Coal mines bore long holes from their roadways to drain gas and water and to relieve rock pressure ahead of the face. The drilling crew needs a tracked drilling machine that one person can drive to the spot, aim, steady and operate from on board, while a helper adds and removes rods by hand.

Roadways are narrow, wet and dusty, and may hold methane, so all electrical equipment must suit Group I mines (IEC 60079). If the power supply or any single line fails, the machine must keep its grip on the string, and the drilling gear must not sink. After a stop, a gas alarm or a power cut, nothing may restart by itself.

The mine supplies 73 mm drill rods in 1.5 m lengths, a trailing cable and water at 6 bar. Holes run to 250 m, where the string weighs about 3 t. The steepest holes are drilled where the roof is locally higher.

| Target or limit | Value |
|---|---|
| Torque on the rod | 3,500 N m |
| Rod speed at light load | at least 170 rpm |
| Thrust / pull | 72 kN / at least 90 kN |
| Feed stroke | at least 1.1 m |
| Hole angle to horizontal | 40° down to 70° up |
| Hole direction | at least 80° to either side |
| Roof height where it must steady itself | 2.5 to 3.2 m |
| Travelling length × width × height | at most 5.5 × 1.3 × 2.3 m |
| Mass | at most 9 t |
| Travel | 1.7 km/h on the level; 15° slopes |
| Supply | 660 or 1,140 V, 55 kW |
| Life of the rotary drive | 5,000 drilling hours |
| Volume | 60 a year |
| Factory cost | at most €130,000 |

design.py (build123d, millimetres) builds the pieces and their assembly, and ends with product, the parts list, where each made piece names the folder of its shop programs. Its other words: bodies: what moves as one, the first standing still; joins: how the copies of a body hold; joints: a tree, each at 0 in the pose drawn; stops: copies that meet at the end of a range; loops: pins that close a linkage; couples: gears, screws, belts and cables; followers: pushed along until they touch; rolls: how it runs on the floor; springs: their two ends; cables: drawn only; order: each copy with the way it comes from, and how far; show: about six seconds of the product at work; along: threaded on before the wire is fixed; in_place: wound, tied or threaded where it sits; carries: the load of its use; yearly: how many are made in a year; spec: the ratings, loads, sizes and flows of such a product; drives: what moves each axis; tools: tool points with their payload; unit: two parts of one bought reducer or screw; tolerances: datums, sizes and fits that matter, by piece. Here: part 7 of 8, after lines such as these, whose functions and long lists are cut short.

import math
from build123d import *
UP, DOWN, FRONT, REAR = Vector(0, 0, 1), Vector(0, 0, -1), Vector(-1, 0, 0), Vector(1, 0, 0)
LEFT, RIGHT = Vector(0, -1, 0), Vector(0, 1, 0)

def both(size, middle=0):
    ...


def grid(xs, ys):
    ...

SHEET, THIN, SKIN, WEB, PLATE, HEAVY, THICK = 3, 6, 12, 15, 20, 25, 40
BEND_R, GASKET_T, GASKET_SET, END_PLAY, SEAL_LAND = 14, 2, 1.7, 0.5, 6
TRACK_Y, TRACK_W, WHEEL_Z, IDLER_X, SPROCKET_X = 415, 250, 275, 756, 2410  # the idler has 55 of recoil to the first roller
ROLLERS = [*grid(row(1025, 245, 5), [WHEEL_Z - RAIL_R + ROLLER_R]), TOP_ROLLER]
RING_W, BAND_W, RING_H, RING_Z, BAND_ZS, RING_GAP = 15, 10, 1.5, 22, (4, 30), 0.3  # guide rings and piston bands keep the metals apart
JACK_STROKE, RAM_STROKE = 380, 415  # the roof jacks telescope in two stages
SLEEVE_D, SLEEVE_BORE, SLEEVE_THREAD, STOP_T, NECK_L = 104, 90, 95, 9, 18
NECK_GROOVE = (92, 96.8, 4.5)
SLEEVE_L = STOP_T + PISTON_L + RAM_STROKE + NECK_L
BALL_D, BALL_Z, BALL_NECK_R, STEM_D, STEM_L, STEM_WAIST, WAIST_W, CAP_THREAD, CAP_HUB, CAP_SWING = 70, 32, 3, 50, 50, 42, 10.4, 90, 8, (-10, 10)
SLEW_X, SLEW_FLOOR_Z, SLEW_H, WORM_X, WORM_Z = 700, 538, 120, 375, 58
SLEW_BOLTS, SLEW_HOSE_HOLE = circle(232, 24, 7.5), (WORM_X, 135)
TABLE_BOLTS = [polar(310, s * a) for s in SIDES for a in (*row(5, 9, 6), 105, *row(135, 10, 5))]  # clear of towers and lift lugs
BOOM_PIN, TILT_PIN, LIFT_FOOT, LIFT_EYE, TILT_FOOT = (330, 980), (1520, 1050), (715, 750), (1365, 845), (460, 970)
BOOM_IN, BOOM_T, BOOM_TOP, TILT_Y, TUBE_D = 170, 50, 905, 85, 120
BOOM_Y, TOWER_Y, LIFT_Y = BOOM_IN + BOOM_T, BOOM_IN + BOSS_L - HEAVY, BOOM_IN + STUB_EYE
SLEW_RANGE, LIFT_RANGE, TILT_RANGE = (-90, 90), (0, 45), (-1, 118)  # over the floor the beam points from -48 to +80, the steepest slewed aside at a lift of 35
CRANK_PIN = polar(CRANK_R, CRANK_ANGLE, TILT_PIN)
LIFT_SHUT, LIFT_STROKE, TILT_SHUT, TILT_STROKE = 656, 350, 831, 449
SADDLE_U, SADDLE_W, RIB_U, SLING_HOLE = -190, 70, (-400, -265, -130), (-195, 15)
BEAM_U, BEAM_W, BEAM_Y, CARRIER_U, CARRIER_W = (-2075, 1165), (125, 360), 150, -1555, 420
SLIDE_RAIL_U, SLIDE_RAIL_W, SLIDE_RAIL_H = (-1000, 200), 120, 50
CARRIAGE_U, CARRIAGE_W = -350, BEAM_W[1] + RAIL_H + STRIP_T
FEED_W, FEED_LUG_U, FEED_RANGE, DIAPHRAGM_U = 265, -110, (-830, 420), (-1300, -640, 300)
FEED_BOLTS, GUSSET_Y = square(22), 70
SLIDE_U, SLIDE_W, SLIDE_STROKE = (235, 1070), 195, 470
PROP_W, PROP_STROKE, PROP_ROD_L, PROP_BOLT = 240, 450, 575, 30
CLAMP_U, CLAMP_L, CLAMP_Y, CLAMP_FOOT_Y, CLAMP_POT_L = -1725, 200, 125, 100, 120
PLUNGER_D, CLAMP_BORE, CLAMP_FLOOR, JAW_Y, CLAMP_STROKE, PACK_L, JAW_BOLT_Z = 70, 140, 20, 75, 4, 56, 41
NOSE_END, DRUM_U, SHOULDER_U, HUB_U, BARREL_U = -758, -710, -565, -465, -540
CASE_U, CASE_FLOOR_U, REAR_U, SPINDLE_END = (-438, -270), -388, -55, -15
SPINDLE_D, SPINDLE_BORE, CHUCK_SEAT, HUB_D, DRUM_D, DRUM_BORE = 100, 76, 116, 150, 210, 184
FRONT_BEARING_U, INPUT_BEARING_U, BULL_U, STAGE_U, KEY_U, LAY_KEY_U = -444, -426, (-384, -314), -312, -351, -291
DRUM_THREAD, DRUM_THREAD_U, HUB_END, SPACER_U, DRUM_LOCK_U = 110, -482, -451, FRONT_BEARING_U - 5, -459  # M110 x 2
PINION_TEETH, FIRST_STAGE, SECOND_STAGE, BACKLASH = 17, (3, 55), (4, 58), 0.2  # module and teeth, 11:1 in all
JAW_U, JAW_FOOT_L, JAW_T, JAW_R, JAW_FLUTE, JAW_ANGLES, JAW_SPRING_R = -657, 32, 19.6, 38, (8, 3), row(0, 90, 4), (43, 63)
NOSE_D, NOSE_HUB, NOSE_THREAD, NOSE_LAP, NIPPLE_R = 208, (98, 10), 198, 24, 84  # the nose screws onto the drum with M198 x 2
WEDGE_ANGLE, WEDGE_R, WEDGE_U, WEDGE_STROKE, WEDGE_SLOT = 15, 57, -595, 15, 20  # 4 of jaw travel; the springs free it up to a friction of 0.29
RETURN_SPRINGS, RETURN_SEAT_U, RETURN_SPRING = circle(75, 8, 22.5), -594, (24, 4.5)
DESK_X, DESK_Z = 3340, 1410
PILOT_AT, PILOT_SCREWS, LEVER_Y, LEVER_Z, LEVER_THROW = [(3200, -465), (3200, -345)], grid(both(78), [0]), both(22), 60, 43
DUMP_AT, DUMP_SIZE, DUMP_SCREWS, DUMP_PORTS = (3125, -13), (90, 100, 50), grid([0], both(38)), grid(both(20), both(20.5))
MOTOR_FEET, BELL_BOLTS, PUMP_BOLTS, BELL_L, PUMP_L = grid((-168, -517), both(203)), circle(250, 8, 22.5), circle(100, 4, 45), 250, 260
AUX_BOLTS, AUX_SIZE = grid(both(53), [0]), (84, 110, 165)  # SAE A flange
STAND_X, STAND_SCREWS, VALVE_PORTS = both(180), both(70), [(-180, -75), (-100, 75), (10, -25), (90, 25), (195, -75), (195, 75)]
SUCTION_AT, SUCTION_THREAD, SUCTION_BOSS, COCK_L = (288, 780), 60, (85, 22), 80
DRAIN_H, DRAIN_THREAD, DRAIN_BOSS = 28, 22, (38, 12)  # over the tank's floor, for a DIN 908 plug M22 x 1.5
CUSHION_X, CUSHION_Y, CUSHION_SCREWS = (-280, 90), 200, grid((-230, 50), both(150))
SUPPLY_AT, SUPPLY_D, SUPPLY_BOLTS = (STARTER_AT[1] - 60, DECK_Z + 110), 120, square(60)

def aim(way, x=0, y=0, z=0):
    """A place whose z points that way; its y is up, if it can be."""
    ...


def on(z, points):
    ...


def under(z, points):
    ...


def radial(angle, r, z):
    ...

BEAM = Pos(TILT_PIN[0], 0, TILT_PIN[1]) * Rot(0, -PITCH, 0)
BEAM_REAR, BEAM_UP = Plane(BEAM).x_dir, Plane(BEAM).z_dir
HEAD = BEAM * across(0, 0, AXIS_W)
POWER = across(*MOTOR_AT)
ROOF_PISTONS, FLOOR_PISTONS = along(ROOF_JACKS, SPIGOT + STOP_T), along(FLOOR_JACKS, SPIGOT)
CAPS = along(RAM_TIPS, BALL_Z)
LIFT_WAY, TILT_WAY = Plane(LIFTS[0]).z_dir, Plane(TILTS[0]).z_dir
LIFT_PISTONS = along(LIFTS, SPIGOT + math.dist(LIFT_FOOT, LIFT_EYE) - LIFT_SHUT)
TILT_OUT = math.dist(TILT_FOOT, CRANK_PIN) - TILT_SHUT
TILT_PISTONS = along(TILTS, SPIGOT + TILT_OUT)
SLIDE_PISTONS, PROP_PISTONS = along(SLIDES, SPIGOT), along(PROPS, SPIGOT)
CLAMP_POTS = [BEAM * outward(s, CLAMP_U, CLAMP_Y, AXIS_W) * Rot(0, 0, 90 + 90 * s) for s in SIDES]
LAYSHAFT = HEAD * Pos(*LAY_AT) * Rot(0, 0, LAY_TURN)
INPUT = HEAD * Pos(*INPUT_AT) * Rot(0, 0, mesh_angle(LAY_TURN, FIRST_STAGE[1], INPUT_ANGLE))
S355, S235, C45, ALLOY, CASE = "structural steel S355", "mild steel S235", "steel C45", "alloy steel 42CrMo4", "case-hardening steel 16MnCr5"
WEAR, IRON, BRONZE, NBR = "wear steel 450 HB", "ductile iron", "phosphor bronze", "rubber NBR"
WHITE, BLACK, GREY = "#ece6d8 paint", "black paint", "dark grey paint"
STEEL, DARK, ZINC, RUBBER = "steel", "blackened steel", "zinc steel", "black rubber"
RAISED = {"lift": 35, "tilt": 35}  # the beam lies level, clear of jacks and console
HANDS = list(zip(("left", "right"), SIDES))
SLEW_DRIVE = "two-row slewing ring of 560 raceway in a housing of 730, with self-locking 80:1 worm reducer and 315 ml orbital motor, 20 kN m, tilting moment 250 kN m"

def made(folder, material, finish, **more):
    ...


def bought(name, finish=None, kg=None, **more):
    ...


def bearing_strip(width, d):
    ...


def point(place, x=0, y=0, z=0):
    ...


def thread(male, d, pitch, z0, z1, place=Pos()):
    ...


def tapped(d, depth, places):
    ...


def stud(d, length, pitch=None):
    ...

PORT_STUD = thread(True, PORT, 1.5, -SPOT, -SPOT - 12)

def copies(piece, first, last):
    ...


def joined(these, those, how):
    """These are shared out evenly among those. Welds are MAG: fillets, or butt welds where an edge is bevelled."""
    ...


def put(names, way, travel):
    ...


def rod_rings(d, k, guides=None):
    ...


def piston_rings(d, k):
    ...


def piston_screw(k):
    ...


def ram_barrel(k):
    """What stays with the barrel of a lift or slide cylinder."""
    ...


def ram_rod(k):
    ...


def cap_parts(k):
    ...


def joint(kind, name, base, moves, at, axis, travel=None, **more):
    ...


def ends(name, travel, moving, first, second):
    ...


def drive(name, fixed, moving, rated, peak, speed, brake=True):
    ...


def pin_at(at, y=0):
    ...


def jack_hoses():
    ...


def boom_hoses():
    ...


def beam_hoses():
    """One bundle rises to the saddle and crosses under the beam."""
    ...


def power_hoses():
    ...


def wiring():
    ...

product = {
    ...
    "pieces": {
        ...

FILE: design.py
        "Grease nipple": bought("grease nipple DIN 71412 M6", ZINC, 0.004, threads=stud(6, 6)),
        "O-ring 22": bought("ORING 22x3", material=NBR),
        "O-ring 30": bought("ORING 30x3", material=NBR),
        "Port elbow": bought("hydraulic banjo elbow M16 x 1.5, 31 MPa", ZINC, 0.1, threads=PORT_STUD),
        "Lock valve": bought("banjo-mounted double counterbalance valve M16 x 1.5, 35 MPa", WHITE, 0.7, threads=PORT_STUD),
        "Port valve": bought("banjo-mounted single counterbalance valve M16 x 1.5, with through ports for its feed and pilot lines, 35 MPa", WHITE, 0.6, threads=PORT_STUD),
        "Jack manifold": bought("banjo-mounted two-line hose manifold M16 x 1.5, 31 MPa", WHITE, 0.7, threads=PORT_STUD),
        "Port tee": bought("hydraulic banjo tee M16 x 1.5, 31 MPa", ZINC, 0.12, threads=PORT_STUD),
        "Wiper 50": bought("rod wiper seal 50, NBR", RUBBER, 0.004, material=NBR),
        "Wiper 56": bought("rod wiper seal 56, NBR", RUBBER, 0.005, material=NBR),
        "Wiper 80": bought("rod wiper seal 80, NBR", RUBBER, 0.007, material=NBR),
        "Wiper 104": bought("rod wiper seal 104, NBR", RUBBER, 0.009, material=NBR),
        "Guide ring 50": bearing_strip(RING_W, 50 + RING_H),
        "Guide ring 56": bearing_strip(RING_W, 56 + RING_H),
        "Guide ring 80": bearing_strip(RING_W, 80 + RING_H),
        "Guide ring 104": bearing_strip(RING_W, 104 + RING_H),
        "Piston band 80": bearing_strip(BAND_W, 80 - RING_H),
        "Piston band 90": bearing_strip(BAND_W, 90 - RING_H),
        "Piston band 100": bearing_strip(BAND_W, 100 - RING_H),
        "Piston band 110": bearing_strip(BAND_W, 110 - RING_H),
        "Piston band 125": bearing_strip(BAND_W, 125 - RING_H),
        "Jack base": made("jack_base", S355, WHITE),
        "Roof jack base": made("jack_base", S355, BLACK),
        "O-ring 121": bought("ORING 121x3", material=NBR),
        "Rod seal 80": bought("hydraulic rod seal 80, NBR", RUBBER, 0.011, material=NBR),
        "Piston seal 110": bought("hydraulic piston seal 110, NBR", RUBBER, 0.015, material=NBR),
        "Cap screw M20x50": bought("ISO4762 M20x50"),
        "Jack flange": made("jack_flange", S355, WHITE),
        "Rod seal 104": bought("hydraulic rod seal 104, NBR", RUBBER, 0.015, material=NBR),
        "Piston seal 90": bought("hydraulic piston seal 90, NBR", RUBBER, 0.013, material=NBR),
        "Roof jack sleeve": made("roof_jack_sleeve", S355, "chrome", threads=thread(False, SLEEVE_THREAD, 1.5, SLEEVE_L - NECK_GROOVE[2], SLEEVE_L - NECK_L + 2) + thread(False, SLEEVE_THREAD, 1.5, 0, STOP_T)),
        "Sleeve gland": made("sleeve_gland", IRON, WHITE, threads=thread(True, SLEEVE_THREAD, 1.5, -NECK_GROOVE[2], -NECK_L)),
        "Sleeve stop": made("sleeve_stop", S355, STEEL, threads=thread(True, SLEEVE_THREAD, 1.5, STOP_T, 0)),
        "Jack shim": made("jack_shim", "steel DC01", STEEL),
        "Boom cylinder shim": made("boom_cylinder_shim", "steel DC01", STEEL),
        "Beam cylinder shim": made("beam_cylinder_shim", "steel DC01", STEEL),
        "Tilt shim": made("tilt_shim", "steel DC01", STEEL),
        "O-ring 92": bought("ORING 92x3", material=NBR),
        "Pillar lid": made("pillar_lid", S235, WHITE),
        "Cap screw M6x12": bought("ISO4762 M6x12"),
        "Cap spike": bought("hardened gripper point M8", DARK, 0.02, threads=stud(8, 10)),
        "Electric motor": bought("flameproof motor 660/1140 V 55 kW 1480 rpm, IEC 250M B35", WHITE, 480),
        "Electric motor shaft": bought("flameproof motor 660/1140 V 55 kW 1480 rpm, IEC 250M B35", STEEL, 22),
        "Jaw coupling": bought("jaw coupling size 75, keyed bores 65 and 40", STEEL, 16),
        "Bell housing": bought("steel pump bell housing 550 to 160", WHITE, 40, threads=tapped(16, PLATE, under(0, BELL_BOLTS)) + tapped(16, 25, on(BELL_L, PUMP_BOLTS))),
        "Main pump": bought("load-sensing piston pump 71 ml, 25 MPa, with SAE 2 inch suction elbow", BLACK, 37, threads=tapped(10, 25, on(PUMP_L, AUX_BOLTS))),
        "Pump shaft": bought("load-sensing piston pump 71 ml, 25 MPa, with SAE 2 inch suction elbow", STEEL, 4),
        "Auxiliary pump": bought("pressure-compensated piston pump 20 ml, 21 MPa, for an SAE A through drive", BLACK, 10),
        "Cap screw M16x40": bought("ISO4762 M16x40"),
        "Cap screw M10x30": bought("ISO4762 M10x30"),
        "Starter": bought("flameproof starter 660/1140 V 80 A with isolator, fuses, contactor, overload and earth leakage trips, 24 V 100 W and intrinsically safe 12 V supplies", GREY, 150),
        "Bolt M12x30": bought("ISO4017 M12x30"),
        "Earth lug": bought("tinned copper cable lug 16 mm2 for M8", ZINC, 0.015, material="copper"),
        "Bolt M20x50": bought("ISO4017 M20x50"),
        "Tank floor": made("tank_floor", S355, WHITE),
        "Tank wall": made("tank_wall", S355, WHITE),
        "Tank outlet wall": made("tank_outlet_wall", S355, WHITE),
        "Suction boss": made("suction_boss", S355, WHITE, threads=thread(False, SUCTION_THREAD, 2, SUCTION_BOSS[1], -THIN)),
        "Suction cock": bought("suction shut-off cock, 50 bore, M60 x 2", ZINC, 1.4, threads=stud(SUCTION_THREAD, 20, 2)),
        "Drain boss": made("drain_boss", S355, WHITE, threads=thread(False, DRAIN_THREAD, 1.5, DRAIN_BOSS[1], -THIN)),
        "Tank plug": bought("magnetic plug DIN 908 M22 x 1.5 with seal", ZINC, 0.055, threads=stud(DRAIN_THREAD, 14, 1.5)),
        "Tank top": made("tank_top", S355, WHITE),
        "Bolt M12x25": bought("ISO4017 M12x25"),
        "Tank gasket": made("tank_gasket", NBR, RUBBER),
        "Tank cover": made("tank_cover", S355, WHITE),
        "Bolt M8x20": bought("ISO4017 M8x20"),
        "Tank pipe": bought("tank-top dip pipe with elbow, M36 x 2", ZINC, 2.2, threads=stud(36, 16, 2)),
        "Tank breather": bought("filler breather with dipstick, M36 x 2", BLACK, 0.5, threads=stud(36, 16, 2)),
        "Drain pipe": bought("tank-top dip pipe with six-way head, M36 x 2", ZINC, 2.5, threads=stud(36, 16, 2)),
        "Main valve": bought("pilot-operated load-sensing valve block for travel, rotation and feed, with relief, anti-jam and anti-slide modules, 120 L/min 25 MPa, feed ports limited to 21 MPa and travel ports to 22 MPa", WHITE, 140, threads=tapped(12, 25, under(0, grid(STAND_X, STAND_SCREWS)))),
        "Valve stand": made("valve_stand", S355, WHITE),
        "Oil cooler": bought("shell-and-tube oil cooler, water cooled, 15 kW", WHITE, 38),
        "Lamp": bought("flameproof LED lamp 24 V 18 W with cable gland", BLACK, 2.5, threads=stud(12, -20)),
        "Methane switch": bought("intrinsically safe four-wire methane trip switch 12 V 0.1 A, contact open on gas or without supply", GREY, 0.9, threads=stud(12, -20)),
        "Valve bank": bought("15-section closed-centre lever valve bank for 21 MPa, with safety relief and reducing valves of 10 and 16 MPa, 40 L/min", GREY, 42),
        "Pilot valve": bought("twin-lever hydraulic pilot valve, spring centred", BLACK, 4),
        "Pilot lever": bought("twin-lever hydraulic pilot valve, spring centred", BLACK, 0.2),
        "Return filter": bought("in-line return filter, 160 L/min, 10 micron", WHITE, 14),
        "Stop button": bought("latching emergency stop button M20, normally closed, 12 V", "red plastic", 0.15, threads=stud(20, 30)),
        "Start button": bought("guarded push button M20, normally open, 12 V", "green plastic", 0.1, threads=stud(20, 30)),
        "Clamp dump valve": bought("pilot-operated 3/2 valve in its block, spring to tank under 12 MPa of pilot, 40 L/min 31 MPa", GREY, 3.2, threads=tapped(8, 20, on(0, DUMP_SCREWS))),
        "Gauge panel": made("gauge_panel", S355, GREY),
        "Panel cheek": made("panel_cheek", S355, WHITE),
        "Panel hood": made("panel_hood", S355, WHITE),
        "Pressure gauge": bought("pressure gauge 63 with back flange, 40 MPa", ZINC, 0.25),
        "Cap screw M4x8": bought("ISO4762 M4x8"),
        "Relay box": made("relay_box", S235, WHITE),
        "Relay box lid": made("relay_box_lid", S235, WHITE),
        "Lid bung": bought("rubber sealing bung for a 22 hole", RUBBER, 0.008, material=NBR),
        "Stop relay board": made("stop_relay_board", "FR4", "green"),
        "Board spacer": bought("nylon spacer 3.2 x 6 x 6", "white plastic", 0.001, material="PA6"),
        "Cap screw M6x20": bought("ISO4762 M6x20"),
        "Cap screw M3x12": bought("ISO4762 M3x12"),
        "Cable gland": bought("cable gland M12 x 1.5", ZINC, 0.02, threads=stud(12, 8, 1.5)),
        "Relay box gasket": made("relay_box_gasket", NBR, RUBBER),
        "Cap screw M4x12": bought("ISO4762 M4x12"),
        "Supply socket": bought("flanged flameproof mine cable coupler 1140 V 100 A, with plug lock and pilot contact", BLACK, 7, threads=tapped(10, WEB, under(0, SUPPLY_BOLTS))),
        "Bolt M10x20": bought("ISO4017 M10x20"),
        "Water inlet": bought("stainless bulkhead elbow with hose coupling, M36 x 2", BLACK, 0.6, threads=stud(36, 40, 2)),
        "Back nut": bought("back nut M36 x 2", ZINC, 0.08, threads=thread(False, 36, 2, 0, 12)),
        "Console cover": made("console_cover", S235, WHITE),
        "Seat foot": made("seat_foot", S355, WHITE),
        "Seat post": made("seat_post", S355, WHITE),
        "Seat gusset": made("seat_gusset", S355, WHITE),
        "Seat pan": made("seat_pan", S355, WHITE),
        "Seat cushion": bought("vinyl seat pad on a plywood base with M8 inserts", "black plastic", 1.8, threads=tapped(8, 18, under(0, CUSHION_SCREWS))),
        "Backrest": made("backrest", S355, WHITE),
        "Grab knob": bought("mushroom knob 36 with M8 insert", "white plastic", 0.05, threads=tapped(8, 18, [aim(DOWN)])),
        "Slew housing": bought(SLEW_DRIVE, BLACK, 160, threads=tapped(20, 32, under(0, SLEW_BOLTS))),
        "Slew ring": bought(SLEW_DRIVE, STEEL, 62, threads=tapped(20, 40, on(SLEW_H, TABLE_BOLTS))),
        "Slew worm": bought(SLEW_DRIVE, STEEL, 9),
        "Bolt M20x70": bought("ISO4017 M20x70"),
        "Cap screw M20x70": bought("ISO4762 M20x70"),
        "Cap screw M10x25": bought("ISO4762 M10x25"),
        "Turntable": made("turntable", S355, WHITE),
        "Tower": made("tower", S355, WHITE),
        "Lift lug": made("lift_lug", S355, WHITE),
        "Tower tie": made("tower_tie", S355, WHITE),
        "Boom manifold": bought("hose manifold with four tees, 31 MPa", WHITE, 4.8),
        "Cap screw M8x65": bought("ISO4762 M8x65"),
        "Cap screw M16x110": bought("ISO4762 M16x110"),
        "Stub boss": made("stub_boss", S355, WHITE),
        "Boom pin": made("boom_pin", ALLOY, STEEL),
        "Tilt pin": made("tilt_pin", ALLOY, STEEL),
        "Crank pin": made("crank_pin", ALLOY, STEEL),
        "Lift pin": made("lift_pin", ALLOY, STEEL),
        "Stub pin": made("stub_pin", ALLOY, STEEL),
        "Pin washer": made("pin_washer", S355, WHITE),
        "Tilt washer": made("tilt_washer", S355, WHITE),
        "Bolt M16x30": bought("ISO4017 M16x30"),
        "Boom tube": made("boom_tube", S355, WHITE),
        "Tilt anchor": made("tilt_anchor", S355, WHITE),
        "Boom side": made("boom_side", WEAR, WHITE),
        "Boom web": made("boom_web", S355, WHITE),
        "Boom top web": made("boom_top_web", S355, WHITE),
        "Saddle tube": made("saddle_tube", S355, WHITE),
        "Saddle crank": made("saddle_crank", S355, WHITE),
        "Saddle plate": made("saddle_plate", S355, WHITE),
        "Saddle rib": made("saddle_rib", S355, WHITE),
        "Bracket cheek": made("bracket_cheek", S355, WHITE),
        "Bracket flange": made("bracket_flange", S355, WHITE),
        "Bracket rib": made("bracket_rib", S355, WHITE),
        "Bracket bolt": bought("ISO4017 M12x35"),
        "Hose guide": bought("weld-on round-bar hose guide ring, 136 clear", WHITE, 0.5, material=S355),
        "Wear strip": made("wear_strip", BRONZE, "bronze"),
        "Countersunk screw M6x20": bought("ISO10642 M6x20"),
        "Boom cylinder base": made("boom_cylinder_base", S355, WHITE),
        "O-ring 111": bought("ORING 111x3", material=NBR),
        "Rod seal 50": bought("hydraulic rod seal 50, NBR", RUBBER, 0.007, material=NBR),
        "Rod seal 56": bought("hydraulic rod seal 56, NBR", RUBBER, 0.009, material=NBR),
        "O-ring 39": bought("ORING 39x3", material=NBR),
        "O-ring 120": bought("ORING 120x3", material=NBR),
        "Back-up ring": bought("PTFE back-up ring 120 x 125 x 1.5, scarf cut", "white plastic", 0.003, material="PTFE", flexible=True),
        "Piston seal 100": bought("hydraulic piston seal 100, NBR", RUBBER, 0.014, material=NBR),
        "Cylinder eye": made("cylinder_eye", S355, WHITE),
        "Rod eye": made("rod_eye", S355, WHITE),
        "Beam cylinder base": made("beam_cylinder_base", S355, WHITE),
        "O-ring 91": bought("ORING 91x3", material=NBR),
        "Piston seal 80": bought("hydraulic piston seal 80, NBR", RUBBER, 0.011, material=NBR),
        "Clamp piston": made("clamp_piston", C45, STEEL),
        "Clamp jaw": made("clamp_jaw", ALLOY, DARK),
        "Jaw gripper": bought("diamond-serrated carbide-tipped gripper 20 x 10, M8", DARK, 0.03, threads=stud(8, 10)),
        "Disc spring pack": bought("six disc springs DIN 2093 A125 in series, 63.6 free, 60 kN as fitted", DARK, 3.4, material="spring steel"),
        "Clamp cylinder": made("clamp_cylinder", S355, WHITE),
        "Rod seal 70": bought("hydraulic rod seal 70, NBR", RUBBER, 0.01, material=NBR),
        "Piston seal 125": bought("hydraulic piston seal 125, NBR", RUBBER, 0.018, material=NBR),
        "Piston seal 140": bought("hydraulic piston seal 140, NBR", RUBBER, 0.02, material=NBR),
        "Clamp foot": made("clamp_foot", S355, WHITE),
        "Clamp side": made("clamp_side", S355, WHITE),
        "Clamp bridge": made("clamp_bridge", S355, WHITE),
        "Cap screw M12x110": bought("ISO4762 M12x110"),
        "Clamp cover": made("clamp_cover", S355, WHITE),
        "Cover plug": bought("sealed screw plug ISO 9974-4 M12 x 1.5, 40 MPa", ZINC, 0.02, threads=stud(12, 12, 1.5)),
        "O-ring 140": bought("ORING 140x3", material=NBR),
        "Bonded seal 12": bought("self-centring bonded seal washer 12.7 x 18 x 1.5", ZINC, 0.001),
        "Bolt M16x160": bought("ISO4017 M16x160"),
        "Front base": made("front_base", S355, WHITE),
        "Guide housing": made("guide_housing", S355, WHITE),
        "Clamp lug": made("clamp_lug", S355, WHITE),
        "Front guide ring": made("front_guide_ring", C45, DARK),
        "Rear guide ring": made("rear_guide_ring", C45, DARK),
        "Cap screw M12x30": bought("ISO4762 M12x30"),
        "Feed barrel": bought("hydraulic cylinder 80/45 x 1250 with counterbalance valve, 21 MPa", WHITE, 42, threads=tapped(16, 32, under(0, FEED_BOLTS))),
        "Feed rod": bought("hydraulic cylinder 80/45 x 1250 with counterbalance valve, 21 MPa", "chrome", 20, threads=tapped(20, 40, [Pos(0, 0, FEED_LUG_U - BEAM_U[0])])),
        "Beam floor": made("beam_floor", S355, WHITE),
        "Beam diaphragm": made("beam_diaphragm", S355, WHITE),
        "Beam side": made("beam_side", S355, WHITE),
        "Rail seat": made("rail_seat", S355, WHITE),
        "Nose plate": made("nose_plate", S355, WHITE),
        "Nose guard": made("nose_guard", S355, WHITE),
        "Tail web": made("tail_web", S355, WHITE),
        "Tail plate": made("tail_plate", S355, WHITE),
        "Carrier top": made("carrier_top", S355, WHITE),
        "Prop shelf": made("prop_shelf", S355, WHITE),
        "Shelf rib": made("shelf_rib", S355, WHITE),
        "Tail guard": made("tail_guard", S355, WHITE),
        "Ring boss": made("ring_boss", S355, WHITE),
        "Ring lug": made("ring_lug", S355, WHITE),
        "Feed rail": made("feed_rail", WEAR, STEEL),
        "Slide rail": made("slide_rail", WEAR, STEEL),
        "Countersunk screw M12x50": bought("ISO10642 M12x50"),
        "Cap screw M12x45": bought("ISO4762 M12x45"),
        "Cap screw M16x50": bought("ISO4762 M16x50"),
        "Nose shackle": bought("swivel load shackle on a stud M16, 1 t", "#e8482c paint", 1.4, threads=stud(16, 24)),
        "Hoist ring": bought("side-pull swivel hoist ring M16, 1 t", "#e8482c paint", 1.7, threads=stud(16, PLATE)),
        "Water swivel": bought("flushing swivel for 73 drill rod, with ball cock DN 13", ZINC, 5),
        "Swivel screw": bought("ISO4017 M10x35"),
        "Hose block": bought("three-way hose manifold for the clamp, 31 MPa", WHITE, 1.8),
        "Cap screw M8x50": bought("ISO4762 M8x50"),
        "Front shim": made("front_shim", "steel DC01", STEEL),
        "Keeper shim": made("keeper_shim", "steel DC01", STEEL),
        "Rail scraper": made("rail_scraper", ALLOY, DARK),
        "Saddle scraper": made("saddle_scraper", ALLOY, DARK),
        "Saddle gib": made("saddle_gib", BRONZE, "bronze"),
        "Gib shim": made("gib_shim", "steel DC01", STEEL),
        "Carriage gib": made("carriage_gib", BRONZE, "bronze"),
        "Set screw M12x50": bought("ISO4026 M12x50"),
        "Thin nut M12": bought("ISO4035 M12"),
        "Saddle keeper": made("saddle_keeper", S355, WHITE),
        "Saddle lip": made("saddle_lip", S355, WHITE),
        "Bolt M16x120": bought("ISO4017 M16x120"),
        "Bolt M16x150": bought("ISO4017 M16x150"),
        "Nut M16": bought("ISO4032 M16"),
        "Spindle": made("spindle", ALLOY, STEEL, threads=thread(True, SPINDLE_D, 2, REAR_U + 1, REAR_U + 20) + thread(True, DRUM_THREAD, 2, DRUM_THREAD_U, SPACER_U)),
        "Jaw cage": made("jaw_cage", ALLOY, STEEL),
        "Chuck valve": bought("flange-mounted pilot-operated check valve with face seal and 0.5 L diaphragm accumulator, charged to 9 MPa, 21 MPa", WHITE, 3.6),
        "Drum lock screw": bought("brass-tipped set screw M6 x 16", DARK, 0.003, threads=stud(6, 16)),
        "Chuck jaw": made("chuck_jaw", CASE, DARK),
        "Wedge ring": made("wedge_ring", ALLOY, STEEL),
        "Chuck drum": made("chuck_drum", ALLOY, WHITE, threads=thread(True, NOSE_THREAD, 2, DRUM_U, DRUM_U + NOSE_LAP - 4) + thread(False, DRUM_THREAD, 2, HUB_END, DRUM_THREAD_U + 1)),
        "Jaw spring": made("jaw_spring", "spring steel", DARK),
        "Chuck spring": made("chuck_spring", "spring steel", DARK),
        "Spindle gear": made("spindle_gear", CASE, STEEL),
        "Lay gear": made("lay_gear", CASE, STEEL),
        "Layshaft": made("layshaft", CASE, STEEL),
        "Input shaft": made("input_shaft", CASE, STEEL),
        "Front spacer": made("front_spacer", C45, STEEL),
        "Rear spacer": made("rear_spacer", C45, STEEL),
        "Gear spacer": made("gear_spacer", C45, STEEL),
        "Pilot ring": made("pilot_ring", C45, STEEL),
        "Motor adapter": made("motor_adapter", S355, WHITE),
        "Floating sleeve": made("floating_sleeve", IRON, STEEL),
        "Bearing plug": made("bearing_plug", C45, STEEL),
        "Gear case": made("gear_case", "cast steel", WHITE),
        "Rear housing": made("rear_housing", "cast steel", WHITE),
        "Oil distributor": made("oil_distributor", IRON, WHITE),
        "Spindle bearing inner": bought("taper roller bearing 32220", STEEL, 3.2),
        "Spindle bearing outer": bought("taper roller bearing 32220", STEEL, 1.7),
        "Tail bearing inner": bought("taper roller bearing 32020", STEEL, 1.2),
        "Tail bearing outer": bought("taper roller bearing 32020", STEEL, 0.7),
        "Shaft bearing inner": bought("cylindrical roller bearing NJ2307 C3", STEEL, 0.25),
        "Shaft bearing outer": bought("cylindrical roller bearing NJ2307 C3", STEEL, 0.48),
        "Input bearing inner": bought("cylindrical roller bearing NJ1011 C3", STEEL, 0.17),
        "Input bearing outer": bought("cylindrical roller bearing NJ1011 C3", STEEL, 0.25),
        "Piston seal 184": bought("hydraulic piston seal 184, NBR", RUBBER, 0.026, material=NBR),
        "Rod seal 116": bought("hydraulic rod seal 116, NBR", RUBBER, 0.016, material=NBR),
        "O-ring 105": bought("ORING 105x3", material=NBR),
        "O-ring 175": bought("ORING 175x3", material=NBR),
        "Set screw M6x20": bought("ISO4026 M6x20"),
        "Set screw M10x10": bought("ISO4026 M10x10"),
        "Chuck nose": made("chuck_nose", ALLOY, WHITE, threads=thread(False, NOSE_THREAD, 2, DRUM_U + NOSE_LAP - END_PLAY, DRUM_U + 5)),
        "Cage screw": bought("ISO4762 M12x90"),
        "Rotary seal": bought("pressure lip shaft seal 150 x 180 x 12, 0.5 MPa, NBR", RUBBER, 0.11, material=NBR),
        "Lay key": bought("parallel key DIN 6885 A 14 x 9 x 32", STEEL, 0.03),
        "Spindle key": bought("parallel key DIN 6885 A 20 x 12 x 70", STEEL, 0.12),
        "Head motor": bought("variable piston motor 107 ml, 25 MPa, ISO 3019-2 flange 160, keyed shaft 40", WHITE, 44),
        "Head motor shaft": bought("variable piston motor 107 ml, 25 MPa, ISO 3019-2 flange 160, keyed shaft 40", STEEL, 2.2),
        "Lock nut": bought("lock nut KMK20 with locking insert, M100 x 2", STEEL, 0.75, threads=thread(False, SPINDLE_D, 2, 0, 20)),
        "Lip seal": bought("double lip shaft seal 95 x 120 x 12, NBR", RUBBER, 0.06, material=NBR),
        "Case seal": bought("double lip shaft seal 110 x 130 x 12, NBR", RUBBER, 0.055, material=NBR),
        "End cap": made("end_cap", S355, WHITE),
        "Dowel": bought("ISO2338 10x24"),
        "Foot dowel": bought("ISO2338 16x40"),
        "Bearing plate": made("bearing_plate", S355, WHITE),
        "Cap screw M10x60": bought("ISO4762 M10x60"),
        "Filler plug": bought("spring-loaded breather plug M12 x 1.5, tight below 0.35 bar", ZINC, 0.03, threads=stud(12, 12, 1.5)),
        "Drain plug": bought("magnetic plug DIN 908 M12 x 1.5 with seal", ZINC, 0.02, threads=stud(12, 12, 1.5)),
        "Side plug": bought("taper plug DIN 909 M12 x 1.5", ZINC, 0.015, threads=stud(12, 10, 1.5)),
        "Bolt M16x210": bought("ISO4017 M16x210"),
        "Cap screw M8x25": bought("ISO4762 M8x25"),
        "Cap screw M12x35": bought("ISO4762 M12x35"),
        "Carriage plate": made("carriage_plate", S355, WHITE),
        "Feed lug": made("feed_lug", S355, WHITE),
        "Feed gusset": made("feed_gusset", S355, WHITE),
        "Head foot": made("head_foot", S355, WHITE),
        "Front leg": made("front_leg", S355, WHITE),
        "Rear leg": made("rear_leg", S355, WHITE),
        "Cap screw M20x140": bought("ISO4762 M20x140"),
        "Cap screw M20x100": bought("ISO4762 M20x100"),
        "Carriage keeper": made("carriage_keeper", S355, WHITE),
        "Carriage lip": made("carriage_lip", S355, WHITE),
        "Bolt M16x100": bought("ISO4017 M16x100"),
    },
    "bodies": {
        "chassis": ["Deck-1"],
        "roller 1": ["Track roller-1"],
        "roller 2": ["Track roller-2"],
        "roller 3": ["Track roller-3"],
        "roller 4": ["Track roller-4"],
        "roller 5": ["Track roller-5"],
        "roller 6": ["Track roller-6"],
        "roller 7": ["Track roller-7"],
        "roller 8": ["Track roller-8"],
        "roller 9": ["Track roller-9"],
        "roller 10": ["Track roller-10"],
        "roller 11": ["Track roller-11"],
        "roller 12": ["Track roller-12"],
        "left idler": ["Idler-1"],
        "right idler": ["Idler-2"],
        "left sprocket": ["Travel hub-1", "Sprocket-1", *copies("Bolt M16x45", 1, 8)],
        "right sprocket": ["Travel hub-2", "Sprocket-2", *copies("Bolt M16x45", 9, 16)],
        **{f"floor ram {k}": [f"Floor jack piston-{k}", *piston_rings(110, k), f"Floor ram-{k}", *piston_screw(k), f"Jack ball-{k + 4}", f"Set screw M10x20-{k + 4}"]
           for k in range(1, 5)},
        **{f"roof ram {k}": [f"Roof jack piston-{k}", *piston_rings(90, k), f"Roof ram-{k}", *piston_screw(k + 4), f"Jack ball-{k}", f"Set screw M10x20-{k}"]
           for k in range(1, 5)},
        **{f"roof sleeve {k}": [f"Roof jack sleeve-{k}", *piston_rings(110, k + 4), f"Sleeve stop-{k}", f"Sleeve gland-{k}", *rod_rings(80, k + 4, (k + 12, k + 12)),
                                f"O-ring 92-{k}", f"Port elbow-{k + 6}"] for k in range(1, 5)},
        **{f"roof cap {k}": cap_parts(k) for k in range(1, 5)},
        **{f"floor foot {k}": cap_parts(k + 4) for k in range(1, 5)},
        "pump drive": ["Electric motor shaft-1", "Jaw coupling-1", "Pump shaft-1"],
        "lever 1": ["Pilot lever-1"],
        "lever 2": ["Pilot lever-2"],
        "lever 3": ["Pilot lever-3"],
        "lever 4": ["Pilot lever-4"],
        "turntable": ["Slew ring-1", "Turntable-1", *copies("Tower", 1, 2), *copies("Lift lug", 1, 2), "Tower tie-1",
            "Boom manifold-1", *copies("Cap screw M8x65", 1, 2), *copies("Cap screw M20x70", 1, 24), "Boom pin-1", *copies("Lift pin", 1, 2),
            *copies("Pin washer", 1, 6), *copies("Bolt M16x30", 1, 6)],
        "slew worm": ["Slew worm-1"],
        "boom": [*copies("Stub boss", 1, 2), *copies("Stub pin", 1, 2), *copies("Bolt M16x160", 1, 2), *copies("Tilt pin", 1, 2),
            *copies("Tilt washer", 1, 4), *copies("Bolt M16x30", 7, 10), "Boom tube-1", *copies("Tilt anchor", 1, 4), *copies("Boom side", 1, 2),
            "Boom web-1", "Boom top web-1", *copies("Pin bush", 1, 2), "Grease nipple-1"],
        "saddle": ["Stub boss-3", "Stub pin-3", "Bolt M16x160-3", "Crank pin-1", *copies("Tilt washer", 5, 6), *copies("Bolt M16x30", 11, 12),
            "Saddle tube-1", *copies("Saddle crank", 1, 4), "Saddle plate-1", *copies("Saddle rib", 1, 6), "Hose guide-1", *copies("Tilt bush", 1, 2),
            *copies("Bracket cheek", 1, 2), *copies("Bracket flange", 1, 2), *copies("Bracket rib", 1, 8), *copies("Bracket bolt", 1, 14),
            "Grease nipple-2", *copies("Wear strip", 1, 4), *copies("Countersunk screw M6x20", 1, 12), "Slide barrel-1", *ram_barrel(3),
            *copies("Saddle keeper", 1, 2), *copies("Saddle scraper", 1, 4), *copies("Saddle gib", 1, 2), *copies("Set screw M12x50", 1, 8), *copies("Thin nut M12", 1, 8),
            *copies("Cap screw M6x20", 3, 10), *copies("Grease nipple", 13, 16), *copies("Keeper shim", 1, 2), *copies("Saddle lip", 1, 2),
            *copies("Bolt M16x120", 1, 8), *copies("Bolt M16x150", 1, 8), *copies("Nut M16", 1, 8), *copies("Gib shim", 1, 2)],

        "beam": ["Stub boss-4", "Stub pin-4", "Bolt M16x160-4", "Slide rod-1", *ram_rod(3), "Prop barrel-1", "Beam cylinder base-1",
            "Beam cylinder gland-1", "Beam cylinder shim-1", "O-ring 91-1", *rod_rings(50, 4), "Lock valve-11", "Port elbow-13", *copies("Clamp cylinder", 1, 2),
            *copies("O-ring 140", 1, 2), "Port tee-1", *copies("Cover plug", 1, 2), *copies("Shelf rib", 1, 2),
            *copies("Rod seal 70", 1, 2), "Clamp foot-1", *copies("Clamp side", 1, 2), "Clamp bridge-1", *copies("Disc spring pack", 1, 2),
            *copies("Clamp cover", 1, 2), *copies("Bolt M16x160", 5, 12), *copies("Port elbow", 14, 16), "Front base-1", "Guide housing-1",
            *copies("Clamp lug", 1, 2), "Front guide ring-1", "Rear guide ring-1", *copies("Cap screw M12x30", 1, 12), "Port elbow-17",
            *copies("Bolt M20x50", 5, 8), "Beam floor-1", *copies("Beam diaphragm", 1, 3), *copies("Beam side", 1, 2), *copies("Rail seat", 1, 2),
            "Nose plate-1", "Tail web-1", "Tail plate-1", "Carrier top-1", "Prop shelf-1", "Tail guard-1", "Ring boss-1", "Ring lug-1",
            "Feed barrel-1", *copies("Feed rail", 1, 2), *copies("Countersunk screw M12x50", 1, 38), *copies("Slide rail", 1, 2),
            *copies("Cap screw M12x45", 1, 4), *copies("Cap screw M16x50", 1, 4),
            "Nose shackle-1", "Hoist ring-1", "Hose block-1", *copies("Cap screw M8x50", 1, 2), "Front shim-1", "Nose guard-1", *copies("Bolt M16x45", 17, 24)],
        **{f"{hand} lift barrel": [f"Lift barrel-{k}", *ram_barrel(k)] for k, (hand, _) in enumerate(HANDS, 1)},
        **{f"{hand} lift rod": [f"Lift rod-{k}", *ram_rod(k)] for k, (hand, _) in enumerate(HANDS, 1)},
        **{f"{hand} tilt barrel": [f"Tilt barrel-{k}", f"Tilt base-{k}", f"Tilt gland-{k}", f"Tilt shim-{k}", f"O-ring 120-{k}", f"Back-up ring-{k}", *rod_rings(56, k), f"Tilt foot eye-{k}",
                                   f"Tilt bush-{k + 2}", f"Grease nipple-{k + 8}", f"Port valve-{k}", f"Port valve-{k + 2}"] for k, (hand, _) in enumerate(HANDS, 1)},
        **{f"{hand} tilt rod": [f"Tilt piston-{k}", *piston_rings(125, k), f"Tilt rod-{k}", f"O-ring 39-{k}", f"Tilt rod eye-{k}", f"Tilt bush-{k + 4}",
                                f"Grease nipple-{k + 10}"] for k, (hand, _) in enumerate(HANDS, 1)},
        "face prop": ["Beam cylinder piston-1", *piston_rings(80, 1), "Prop rod-1", *piston_screw(9), "Prop shoe-1", "Cap screw M20x50-10"],
        "left clamp jaw": ["Clamp piston-1", "Piston seal 140-1", "Clamp jaw-1", *copies("Jaw gripper", 1, 4), "Cap screw M12x110-1", "Bonded seal 12-1"],
        "right clamp jaw": ["Clamp piston-2", "Piston seal 140-2", "Clamp jaw-2", *copies("Jaw gripper", 5, 8), "Cap screw M12x110-2", "Bonded seal 12-2"],
        "carriage": ["Feed rod-1", "Oil distributor-1", *copies("Rotary seal", 1, 2), "Floating sleeve-1", *copies("O-ring 175", 1, 2), "Set screw M6x20-1",
            "Port elbow-18", "End cap-1", "Lip seal-1", "Gear case-1", "Case seal-1", "Motor adapter-1", "Pilot ring-1",
            *copies("Cap screw M16x50", 5, 8), *copies("Foot dowel", 1, 4), *copies("Bolt M20x50", 9, 14), "Hose guide-2",
            *copies("Carriage gib", 1, 2), *copies("Set screw M12x50", 9, 16), *copies("Thin nut M12", 9, 16),
            "Water swivel-1", "Swivel screw-1", "Spindle bearing outer-1", "Shaft bearing outer-1", "Bearing plug-1", *copies("Cap screw M16x110", 1, 4), "Input bearing outer-1",
            *copies("Shaft bearing outer", 2, 3), *copies("Dowel", 1, 2), "Bearing plate-1", *copies("Cap screw M10x60", 1, 9), "Filler plug-1",
            *copies("Drain plug", 1, 2), "Side plug-1", *copies("Dowel", 3, 4), "Rear housing-1", *copies("Bolt M16x210", 1, 4), "Tail bearing outer-1",
            *copies("Cap screw M8x25", 3, 10), "Chuck valve-1", "Head motor-1", *copies("Cap screw M12x35", 1, 4), "Carriage plate-1", "Feed lug-1",
            *copies("Feed gusset", 1, 2), *copies("Wear strip", 5, 8), *copies("Countersunk screw M6x20", 13, 24), "Head foot-1", "Front leg-1",
            "Rear leg-1", *copies("Cap screw M20x140", 1, 2), *copies("Cap screw M20x100", 1, 4), "Cap screw M20x50-11",
            *copies("Carriage keeper", 1, 2), *copies("Rail scraper", 1, 4), *copies("Cap screw M6x20", 11, 18), *copies("Grease nipple", 21, 25),
            *copies("Keeper shim", 3, 4), *copies("Carriage lip", 1, 2), *copies("Bolt M16x100", 1, 16)],
        "wedge": ["Wedge ring-1", "Piston seal 184-1", "Rod seal 116-1"],
        "spindle": ["Chuck drum-1", "O-ring 105-1", "Spindle-1", *copies("Jaw spring", 1, 4), "Set screw M10x10-1", *copies("Chuck spring", 1, 8),
            "Chuck nose-1", "Front spacer-1", "Spindle bearing inner-1", *copies("Spindle key", 1, 2),
            "Gear spacer-1", "Spindle gear-1", "Rear spacer-1", "Tail bearing inner-1", "Lock nut-1", *copies("Grease nipple", 17, 20),
            "Drum lock screw-1", "Jaw cage-1", *copies("Cage screw", 1, 8), *copies("Dowel", 5, 8)],
        "chuck jaw 1": ["Chuck jaw-1"],
        "chuck jaw 2": ["Chuck jaw-2"],
        "chuck jaw 3": ["Chuck jaw-3"],
        "chuck jaw 4": ["Chuck jaw-4"],
        "layshaft": ["Layshaft-1", "Lay key-1", "Lay gear-1", *copies("Shaft bearing inner", 1, 2)],
        "input shaft": ["Input shaft-1", "Input bearing inner-1", "Shaft bearing inner-3", "Head motor shaft-1"],
    },
    # The lay gear is shrunk on hot, over its key
    "joins": [
        *joined(copies("Hull side", 1, 2), ["Deck-1"], "weld"),
        *joined([*copies("Slew bulkhead", 1, 2), *copies("Bulkhead", 1, 2)], ["Hull side-1"], "weld"),
        *joined([*copies("Slew bulkhead", 1, 2), *copies("Bulkhead", 1, 2)], ["Hull side-2"], "weld"),
        *joined([*copies("Hull side", 1, 2), *copies("Slew bulkhead", 1, 2)], ["Slew floor-1"], "weld"),
        *joined([*copies("Slew stop", 1, 2), *copies("Post socket", 1, 6)], ["Deck-1"], "weld"),
        *joined(copies("Hull side", 1, 2), ["Hull nose-1"], "weld"),
        *joined(copies("Hull side", 1, 2), ["Hull tail-1"], "weld"),
        *joined(["Front skirt-1", "Rear skirt-1", *copies("Skirt", 1, 2)], ["Deck-1"], "weld"),
        *joined(copies("Skirt", 1, 2), ["Front skirt-1"], "weld"),
        *joined(["Hull nose-1", *copies("Hull side", 1, 2)], ["Front skirt-1"], "weld"),
        *[join for others in (["Deck-1"], copies("Hull side", 1, 2), copies("Skirt", 1, 2)) for join in joined(copies("Outrigger", 1, 2), others, "weld")],
        *joined(copies("Skirt", 1, 2), ["Rear skirt-1"], "weld"),
        *joined(copies("Pillar cheek", 1, 4), ["Deck-1"], "weld"),
        *joined(copies("Pillar cheek", 1, 4), copies("Pillar wall", 1, 2), "weld"),
        *joined(copies("Pillar wall", 1, 2), ["Deck-1"], "weld"),
        *joined(copies("Pillar cheek", 1, 4), copies("Pillar shelf", 1, 2), "weld"),
        *joined(copies("Pillar wall", 1, 2), ["Tie bar-1"], "weld"),
        *joined([*copies("Pillar wall", 1, 2), *copies("Panel cheek", 1, 2)], ["Panel hood-1"], "weld"),
        *joined(copies("Panel cheek", 1, 2), ["Pillar cheek-1", "Pillar cheek-3"], "weld"),
        *joined(["Desk frame-1"], ["Deck-1"], "weld"),
        *joined(["Desk frame-1", "Pillar cheek-2", "Pillar cheek-4"], ["Desk-1"], "weld"),
        *joined(["Rear guard-1"], ["Deck-1"], "weld"),
        *joined([*copies("Backrest stay", 1, 2), "Guard rib-1"], ["Rear guard-1"], "weld"),
        *joined(copies("Frame top", 1, 4), copies("Inner frame plate", 1, 2), "weld"),
        *joined(copies("Frame top", 1, 4), copies("Outer frame plate", 1, 2), "weld"),
        *joined(copies("Spring seat", 1, 2), copies("Inner frame plate", 1, 2), "weld"),
        *joined(copies("Spring seat", 1, 2), copies("Outer frame plate", 1, 2), "weld"),
        *joined(copies("Idler guide", 1, 4), copies("Inner frame plate", 1, 2), "weld"),
        *joined(copies("Idler guide", 5, 8), copies("Outer frame plate", 1, 2), "weld"),
        *joined(copies("Lashing ring", 1, 4), copies("Outer frame plate", 1, 2), "weld"),
        *joined(copies("Jack base", 1, 4), copies("Jack barrel", 1, 4), "weld"),
        *joined(copies("Jack flange", 1, 4), copies("Jack barrel", 1, 4), "weld"),
        *joined(copies("Roof jack base", 1, 4), copies("Roof jack barrel", 1, 4), "weld"),
        *joined(copies("Jack flange", 5, 8), copies("Roof jack barrel", 1, 4), "weld"),
        *joined(["Tank wall-1", "Tank outlet wall-1"], ["Tank floor-1"], "weld"),
        *joined(["Tank wall-1", "Tank outlet wall-1"], ["Tank top-1"], "weld"),
        *joined(["Tank wall-1", "Suction boss-1", "Drain boss-1"], ["Tank outlet wall-1"], "weld"),
        *joined(copies("Lid bung", 1, 2), ["Relay box lid-1"], "press"),
        *joined(["Seat foot-1", "Seat pan-1", *copies("Seat gusset", 1, 8)], ["Seat post-1"], "weld"),
        *joined(copies("Seat gusset", 1, 4), ["Seat foot-1"], "weld"),
        *joined(copies("Seat gusset", 5, 8), ["Seat pan-1"], "weld"),
        *joined([*copies("Tower", 1, 2), *copies("Lift lug", 1, 2), "Tower tie-1"], ["Turntable-1"], "weld"),
        *joined(copies("Tower", 1, 2), ["Tower tie-1"], "weld"),
        *joined([*copies("Tilt anchor", 1, 4), *copies("Boom side", 1, 2)], ["Boom tube-1"], "weld"),
        *joined(["Boom web-1", "Boom top web-1"], ["Boom side-1"], "weld"),
        *joined(["Boom web-1", "Boom top web-1"], ["Boom side-2"], "weld"),
        *joined(copies("Stub boss", 1, 2), copies("Boom side", 1, 2), "weld"),
        *joined(copies("Pin bush", 1, 2), ["Boom tube-1"], "press"),
        *joined(copies("Saddle crank", 1, 4), ["Saddle tube-1"], "weld"),
        *joined([*copies("Saddle crank", 1, 4), *copies("Saddle rib", 1, 6), "Stub boss-3", "Hose guide-1"], ["Saddle plate-1"], "weld"),
        *joined(copies("Saddle rib", 1, 6), ["Saddle crank-1", "Saddle crank-4"], "weld"),
        *joined(copies("Bracket flange", 1, 2), copies("Bracket cheek", 1, 2), "weld"),
        *joined(copies("Bracket rib", 1, 8), copies("Bracket cheek", 1, 2), "weld"),
        *joined(copies("Bracket rib", 1, 8), copies("Bracket flange", 1, 2), "weld"),
        *joined(copies("Tilt bush", 1, 2), ["Saddle tube-1"], "press"),
        *joined(copies("Boom cylinder base", 1, 3), [*copies("Lift barrel", 1, 2), "Slide barrel-1"], "weld"),
        *joined(copies("Cylinder eye", 1, 3), copies("Boom cylinder base", 1, 3), "weld"),
        *joined(copies("Pin bush", 3, 8), [*copies("Cylinder eye", 1, 3), *copies("Rod eye", 1, 3)], "press"),
        *joined(copies("Tilt base", 1, 2), copies("Tilt barrel", 1, 2), "weld"),
        *joined(copies("Tilt foot eye", 1, 2), copies("Tilt base", 1, 2), "weld"),
        *joined(copies("Tilt bush", 3, 6), [*copies("Tilt foot eye", 1, 2), *copies("Tilt rod eye", 1, 2)], "press"),
        *joined(["Beam cylinder base-1"], ["Prop barrel-1"], "weld"),
        *joined(copies("Clamp side", 1, 2), ["Clamp foot-1"], "weld"),
        *joined(copies("Clamp side", 1, 2), ["Clamp bridge-1"], "weld"),
        *joined(["Guide housing-1", *copies("Clamp lug", 1, 2)], ["Front base-1"], "weld"),
        *joined(["Ring boss-1", "Ring lug-1"], ["Nose plate-1", "Beam side-1"], "weld"),
        *joined([*copies("Beam diaphragm", 1, 3), *copies("Beam side", 1, 2)], ["Beam floor-1"], "weld"),
        *joined([*copies("Beam diaphragm", 1, 3), "Nose plate-1", "Tail plate-1", "Tail web-1", "Carrier top-1", "Prop shelf-1", "Stub boss-4"], ["Beam side-1"], "weld"),
        *joined([*copies("Beam diaphragm", 1, 3), "Nose plate-1", "Tail plate-1", "Tail web-1", "Carrier top-1"], ["Beam side-2"], "weld"),
        *joined(copies("Rail seat", 1, 2), copies("Beam side", 1, 2), "weld"),
        *joined(["Carrier top-1", "Prop shelf-1", "Beam floor-1"], ["Nose plate-1"], "weld"),
        *joined(["Tail guard-1"], ["Tail plate-1"], "weld"),
        *joined(copies("Shelf rib", 1, 2), ["Prop shelf-1"], "weld"),
        *joined(copies("Shelf rib", 1, 2), ["Beam side-1"], "weld"),
        *joined(["Lay gear-1"], ["Layshaft-1"], "press"),
        *joined(["Lip seal-1"], ["End cap-1"], "press"),
        *joined(["Bearing plug-1"], ["Gear case-1"], "press"),
        *joined(copies("Dowel", 1, 2), ["Gear case-1"], "press"),
        *joined(copies("Dowel", 3, 4), ["Bearing plate-1"], "press"),
        *joined(copies("Dowel", 5, 8), ["Spindle-1"], "press"),
        *joined(copies("Slide rail", 1, 2), copies("Beam side", 1, 2), "weld"),
        *joined(["Spindle bearing inner-1"], ["Spindle-1"], "press"),
        *joined(["Spindle bearing outer-1"], ["Gear case-1"], "press"),
        *joined(["Tail bearing outer-1"], ["Rear housing-1"], "press"),
        *joined(["Case seal-1"], ["Bearing plate-1"], "press"),
        *joined(copies("Rotary seal", 1, 2), ["Oil distributor-1"], "press"),
        *joined(["Front leg-1", "Rear leg-1"], ["Head foot-1"], "weld"),
        *joined(copies("Foot dowel", 1, 4), ["Carriage plate-1", "Rear leg-1"], "press"),
        *joined(copies("Shaft bearing inner", 1, 2), ["Layshaft-1"], "press"),
        *joined(["Shaft bearing inner-3", "Input bearing inner-1"], ["Input shaft-1"], "press"),
        *joined(["Feed lug-1", *copies("Feed gusset", 1, 2), "Hose guide-2"], ["Carriage plate-1"], "weld"),
        *joined(copies("Feed gusset", 1, 2), ["Feed lug-1"], "weld"),
    ],
    "joints": [
        *[joint("hinge", f"{hand} track", "chassis", f"{hand} sprocket", [SPROCKET_X, s * TRACK_Y, WHEEL_Z], LEFT) for hand, s in HANDS],
        *[joint("hinge", f"{hand} idler", "chassis", f"{hand} idler", [IDLER_X, s * TRACK_Y, WHEEL_Z], LEFT) for hand, s in HANDS],
        *[joint("hinge", f"roller {k}", "chassis", f"roller {k}", pin_at(at, y), LEFT) for k, (y, at) in enumerate(grid(both(TRACK_Y), ROLLERS), 1)],
        joint("hinge", "slew", "chassis", "turntable", [SLEW_X, 0, SLEW_FLOOR_Z + WORM_Z], UP, SLEW_RANGE, after=RAISED),
        joint("hinge", "slew worm", "chassis", "slew worm", [SLEW_X + WORM_X, 0, SLEW_FLOOR_Z + WORM_Z], RIGHT),
        joint("hinge", "lift", "turntable", "boom", pin_at(BOOM_PIN), LEFT, LIFT_RANGE),
        joint("hinge", "tilt", "boom", "saddle", pin_at(TILT_PIN), RIGHT, TILT_RANGE, after={"lift": LIFT_RANGE[1], "slew": SLEW_RANGE[1]}),
        *[joint("hinge", f"{hand} lift foot", "turntable", f"{hand} lift barrel", pin_at(LIFT_FOOT, s * LIFT_Y), LEFT) for hand, s in HANDS],
        *[joint("slide", f"{hand} lift stroke", f"{hand} lift barrel", f"{hand} lift rod", point(at), LIFT_WAY, (0, LIFT_STROKE))
          for (hand, _), at in zip(HANDS, LIFT_PISTONS)],
        *[joint("hinge", f"{hand} tilt foot", "boom", f"{hand} tilt barrel", pin_at(TILT_FOOT, s * TILT_Y), RIGHT) for hand, s in HANDS],
        *[joint("slide", f"{hand} tilt stroke", f"{hand} tilt barrel", f"{hand} tilt rod", point(at), TILT_WAY, (-TILT_OUT, TILT_STROKE - TILT_OUT))
          for (hand, _), at in zip(HANDS, TILT_PISTONS)],
        joint("slide", "beam slide", "saddle", "beam", point(BEAM, SADDLE_U, 0, SLIDE_RAIL_W), BEAM_REAR, (0, SLIDE_STROKE), after=RAISED),
        joint("slide", "feed", "beam", "carriage", point(BEAM, CARRIAGE_U, 0, CARRIAGE_W), -BEAM_REAR, FEED_RANGE),
        joint("slide", "face prop", "beam", "face prop", point(PROP_PISTONS[0]), -BEAM_REAR, (0, PROP_STROKE)),
        joint("hinge", "spindle", "carriage", "spindle", point(HEAD, z=CASE_U[1]), -BEAM_REAR),
        joint("hinge", "layshaft", "carriage", "layshaft", point(LAYSHAFT, z=STAGE_U), -BEAM_REAR),
        joint("hinge", "input shaft", "carriage", "input shaft", point(INPUT, z=STAGE_U), -BEAM_REAR),
        joint("slide", "chuck", "spindle", "wedge", point(HEAD, z=WEDGE_U), -BEAM_REAR, (0, WEDGE_STROKE)),
        *[joint("slide", f"chuck jaw {k}", "spindle", f"chuck jaw {k}", point(HEAD * radial(a, 50, JAW_U)), -Plane(HEAD * radial(a, 0, 0)).z_dir, (0, 4.1))
          for k, a in enumerate(JAW_ANGLES, 1)],
        *[joint("slide", f"{hand} clamp", "beam", f"{hand} clamp jaw", point(at), RIGHT * s, (0, CLAMP_STROKE)) for (hand, s), at in zip(HANDS, CLAMP_POTS)],
        *[joint("slide", f"floor jack {k}", "chassis", f"floor ram {k}", point(at), DOWN, (0, JACK_STROKE)) for k, at in enumerate(FLOOR_PISTONS, 1)],
        *[joint("slide", f"roof jack {k}", "chassis", f"roof sleeve {k}", point(at), UP, (0, JACK_STROKE)) for k, at in enumerate(ROOF_PISTONS, 1)],
        *[joint("slide", f"roof ram {k}", f"roof sleeve {k}", f"roof ram {k}", point(at), UP, (0, RAM_STROKE)) for k, at in enumerate(ROOF_PISTONS, 1)],
        *[joint("ball", f"roof cap {k}", f"roof ram {k}", f"roof cap {k}", point(at), UP, CAP_SWING, slack=True) for k, at in enumerate(CAPS[:4], 1)],
        *[joint("ball", f"floor foot {k}", f"floor ram {k}", f"floor foot {k}", point(at), DOWN, CAP_SWING, slack=True) for k, at in enumerate(CAPS[4:], 1)],
        # Let go, a lever springs back to its middle
        *[joint("hinge", f"lever {k}", "chassis", f"lever {k}", [at[0], at[1] + y, DESK_Z + LEVER_Z], LEFT, (-LEVER_THROW, LEVER_THROW), holds_by="hand")
          for k, (at, y) in enumerate(grid(PILOT_AT, LEVER_Y), 1)],
        joint("hinge", "pump drive", "chassis", "pump drive", point(POWER), REAR),
    ],
    "stops": [
        *ends("slew", SLEW_RANGE, "Turntable-1", "Slew stop-1", "Slew stop-2"),
        *ends("beam slide", (0, SLIDE_STROKE), "Boom cylinder piston-3", "Boom cylinder base-3", "Boom cylinder gland-3"),
        *ends("face prop", (0, PROP_STROKE), "Beam cylinder piston-1", "Beam cylinder base-1", "Beam cylinder gland-1"),
        *ends("feed", FEED_RANGE, "Feed rod-1", "Feed barrel-1", "Feed barrel-1"),
        *ends("chuck", (0, WEDGE_STROKE), "Wedge ring-1", "Chuck drum-1", "Chuck nose-1"),
        *ends("left clamp", (0, CLAMP_STROKE), "Clamp piston-1", "Clamp cylinder-1", "Clamp cover-1"),
        *ends("right clamp", (0, CLAMP_STROKE), "Clamp piston-2", "Clamp cylinder-2", "Clamp cover-2"),
        *[stop for k in range(1, 5) for stop in (
            *ends(f"floor jack {k}", (0, JACK_STROKE), f"Floor jack piston-{k}", f"Jack base-{k}", f"Floor jack gland-{k}"),
            *ends(f"roof jack {k}", (0, JACK_STROKE), f"Roof jack sleeve-{k}", f"Roof jack base-{k}", f"Roof jack gland-{k}"),
            *ends(f"roof ram {k}", (0, RAM_STROKE), f"Roof jack piston-{k}", f"Sleeve stop-{k}", f"Sleeve gland-{k}"))],
    ],
    "loops": [
        *[{"between": [f"{hand} lift rod", "boom"], "at": pin_at(LIFT_EYE, s * LIFT_Y), "axis": RIGHT} for hand, s in HANDS],
        *[{"between": [f"{hand} tilt rod", "saddle"], "at": pin_at(CRANK_PIN, s * TILT_Y), "axis": RIGHT} for hand, s in HANDS],
    ],
    "couples": [
        *[{"follows": f"{hand} idler", "drive": f"{hand} track", "between": [f"Idler-{k}", f"Sprocket-{k}"], "belt": f"Track-{k}"} for k, (hand, _) in enumerate(HANDS, 1)],
        {"follows": "slew worm", "drive": "slew", "ratio": 80, "between": ["Slew worm-1", "Slew ring-1"], "unit": True},
        {"follows": "layshaft", "drive": "spindle", "ratio": -SECOND_STAGE[1] / PINION_TEETH, "between": ["Layshaft-1", "Spindle gear-1"]},
        {"follows": "input shaft", "drive": "layshaft", "ratio": -FIRST_STAGE[1] / PINION_TEETH, "between": ["Input shaft-1", "Lay gear-1"]},
    ],
    "followers": [{"joint": f"chuck jaw {k}", "between": [f"Chuck jaw-{k}", "Wedge ring-1"], "toward": -1} for k in range(1, 5)],
    "springs": [
        *[{"copy": f"Chuck spring-{k}", "from": ["spindle", point(HEAD, *at, DRUM_U)], "to": ["wedge", point(HEAD, *at, RETURN_SEAT_U)]}
          for k, at in enumerate(RETURN_SPRINGS, 1)],
        *[{"copy": f"Jaw spring-{k}", "from": ["spindle", point(HEAD * radial(a, JAW_SPRING_R[0], JAW_U))],
           "to": [f"chuck jaw {k}", point(HEAD * radial(a, JAW_SPRING_R[1], JAW_U))]} for k, a in enumerate(JAW_ANGLES, 1)],
        *[{"copy": f"Disc spring pack-{k + 1}", "from": ["beam", point(at, z=CLAMP_POT_L)], "to": [f"{HANDS[k][0]} clamp jaw", point(at, z=CLAMP_POT_L - PACK_L)]}
          for k, at in enumerate(CLAMP_POTS)],
    ],
    "rolls": {"along": FRONT, "wheels": [["left track", "Sprocket-1"], ["right track", "Sprocket-2"]]},
    # Cylinders at 21 MPa: rated on the rod side or at the shortest lever, peak on the full bore. Their lock valves are their brakes.
    # Roof jacks and chuck work at 16 MPa, face prop and clamp at 10. Springs open the chuck.
    # The clamp's springs hold the string with 69 kN a jaw. Oil adds 154 kN, so that it holds 4800 N m at a friction of 0.21.
    # The full pull of 105 kN and the beam's weight put 81 kN m on the tilt: 32 MPa on its rod sides, behind valves of 35.
    # With the boom right up, thrust and face prop put 217 kN m on the slewing ring, 78 kN on the worst of its M20 bolts, and the prop 15 kN m on its worm.
    # The steepest hole needs a roof of 3570, which the jacks reach on all six posts. Its thrust overturns with 78 kN m, and two roof jacks hold 180.
    # At full torque and thrust the 32220 lasts 6700 h or more, and the NJ2307s 8000 h.
    # Lift and tilt name one of their two cylinders, and both stages of a roof jack run from one valve
    "drives": [
        *[drive(f"{hand} track", f"Travel motor-{k}", f"Travel hub-{k}", 6500, 8330, 140) for k, (hand, _) in enumerate(HANDS, 1)],
        drive("slew", "Slew housing-1", "Slew worm-1", 20000, 25000, 5),
        drive("lift", "Lift barrel-1", "Lift rod-1", 70000, 93000, 2),
        drive("tilt", "Tilt barrel-1", "Tilt rod-1", 53000, 67000, 3.5),
        drive("beam slide", "Slide barrel-1", "Slide rod-1", 123000, 164000, 49),
        drive("feed", "Feed barrel-1", "Feed rod-1", 72000, 105000, 67),
        drive("face prop", "Prop barrel-1", "Prop rod-1", 50000, 64000, 49),
        drive("spindle", "Head motor-1", "Head motor shaft-1", 3500, 4000, 1200, False),
        drive("chuck", "Chuck drum-1", "Wedge ring-1", 240000, 256000, 15, False),
        *[drive(f"{hand} clamp", f"Clamp cylinder-{k}", f"Clamp piston-{k}", 115000, 154000, 10, False) for k, (hand, _) in enumerate(HANDS, 1)],
        *[drive(f"floor jack {k}", f"Jack barrel-{k}", f"Floor ram-{k}", 94000, 199000, 26) for k in range(1, 5)],
        *[drive(f"roof jack {k}", f"Roof jack barrel-{k}", f"Roof jack sleeve-{k}", 100000, 152000, 26) for k in range(1, 5)],
        *[drive(f"roof ram {k}", f"Roof jack sleeve-{k}", f"Roof ram-{k}", 100000, 101000, 39) for k in range(1, 5)],
        drive("pump drive", "Electric motor-1", "Electric motor shaft-1", 355, 780, 8880, False),
    ],
    # The head carries one 1.5 m rod with bit and swivel. The 3 t string lies in the hole and loads the feed: see "spec".
    "tools": [{"on": "Spindle-1", "at": point(HEAD, z=JAW_U), "payload_kg": 50}],
    # Supply rails, all from the starter, which the mine's trailing cable feeds through the supply socket:
    #   1140 V, 35 A (660 V, 61 A): contactor and overload -> 3 x 16 mm2 and earth -> 55 kW pump motor
    #     The earth core is bonded to the deck by a stud of its own.
    #   24 V, 1.5 A: two 2-core cables -> lamps
    #   12 V, 0.2 A, intrinsically safe: 4-core cable -> relay board J1. A second 4-core cable takes the methane switch its supply (J4) and the
    #     stop loop (J2), which runs through its contact and on through both stop buttons. The start button (J5, 2-core) pulls the relay in,
    #     which then holds itself and the contactor (J3) through the loop. A stop, gas or a power cut drops both, and with them every drive,
    #     until the start button is pressed again.
    # Main pump, 105 L/min at 25 MPa -> main valve, piloted from the four levers -> travel motors with their brakes, head motor, feed cylinder.
    #   The valve limits the feed to 21 MPa and the travel to 22; only the head motor gets 25.
    # Auxiliary pump, up to 30 L/min at 21 MPa -> valve bank -> eight jacks, slew, lift, tilt, beam slide, face prop, chuck and clamp.
    #   In drilling it gives only the chuck's leak, 1.5 kW: both pumps then ask 330 N m of the motor, and 13 kW of the cooler.
    #   Chuck and clamp are fed through the dump valve, so the clamp stays open only while the chuck's line has 12 MPa. If pump or hose fails,
    #   the clamp's springs shut it in 0.3 s, whatever its lever says, while the chuck valve's accumulator keeps the chuck shut for 2 s.
    # The main valve returns through cooler and filter. Valve bank, dump valve, pilot drain and the cases of pumps, head motor and travel motors have
    #   a line each to the tank, as back pressure would keep the chuck from opening.
    # Mine water runs from the inlet through the cooler to the rod guide's spray, and by a second hose to the head, where cock and swivel pass it into the last rod.
    "cables": [*wiring(), *power_hoses(), *jack_hoses(), *boom_hoses(), *beam_hoses()],
    "order": [
        {"put": ["Deck-1"]}, put(copies("Hull side", 1, 2), DOWN, 150), put([*copies("Slew bulkhead", 1, 2), *copies("Bulkhead", 1, 2)], DOWN, 450),
        put(["Slew floor-1", *copies("Outrigger", 1, 2)], DOWN, 400), put([*copies("Slew stop", 1, 2), *copies("Post socket", 1, 6)], UP, 100),
        put(["Hull nose-1"], FRONT, 150), put(["Hull tail-1"], DOWN, 320), put(["Front skirt-1"], FRONT, 150), put(["Rear skirt-1"], REAR, 150),
        put(["Skirt-1"], LEFT, 150), put(["Skirt-2"], RIGHT, 150), put(copies("Pillar cheek", 1, 4), UP, 150),
        put(copies("Pillar wall", 1, 2), UP, 950), put(copies("Pillar shelf", 1, 2), UP, 200), put(["Tie bar-1"], FRONT, 150),
        put(copies("Panel cheek", 1, 2), FRONT, 80), put(["Panel hood-1"], FRONT, 120),
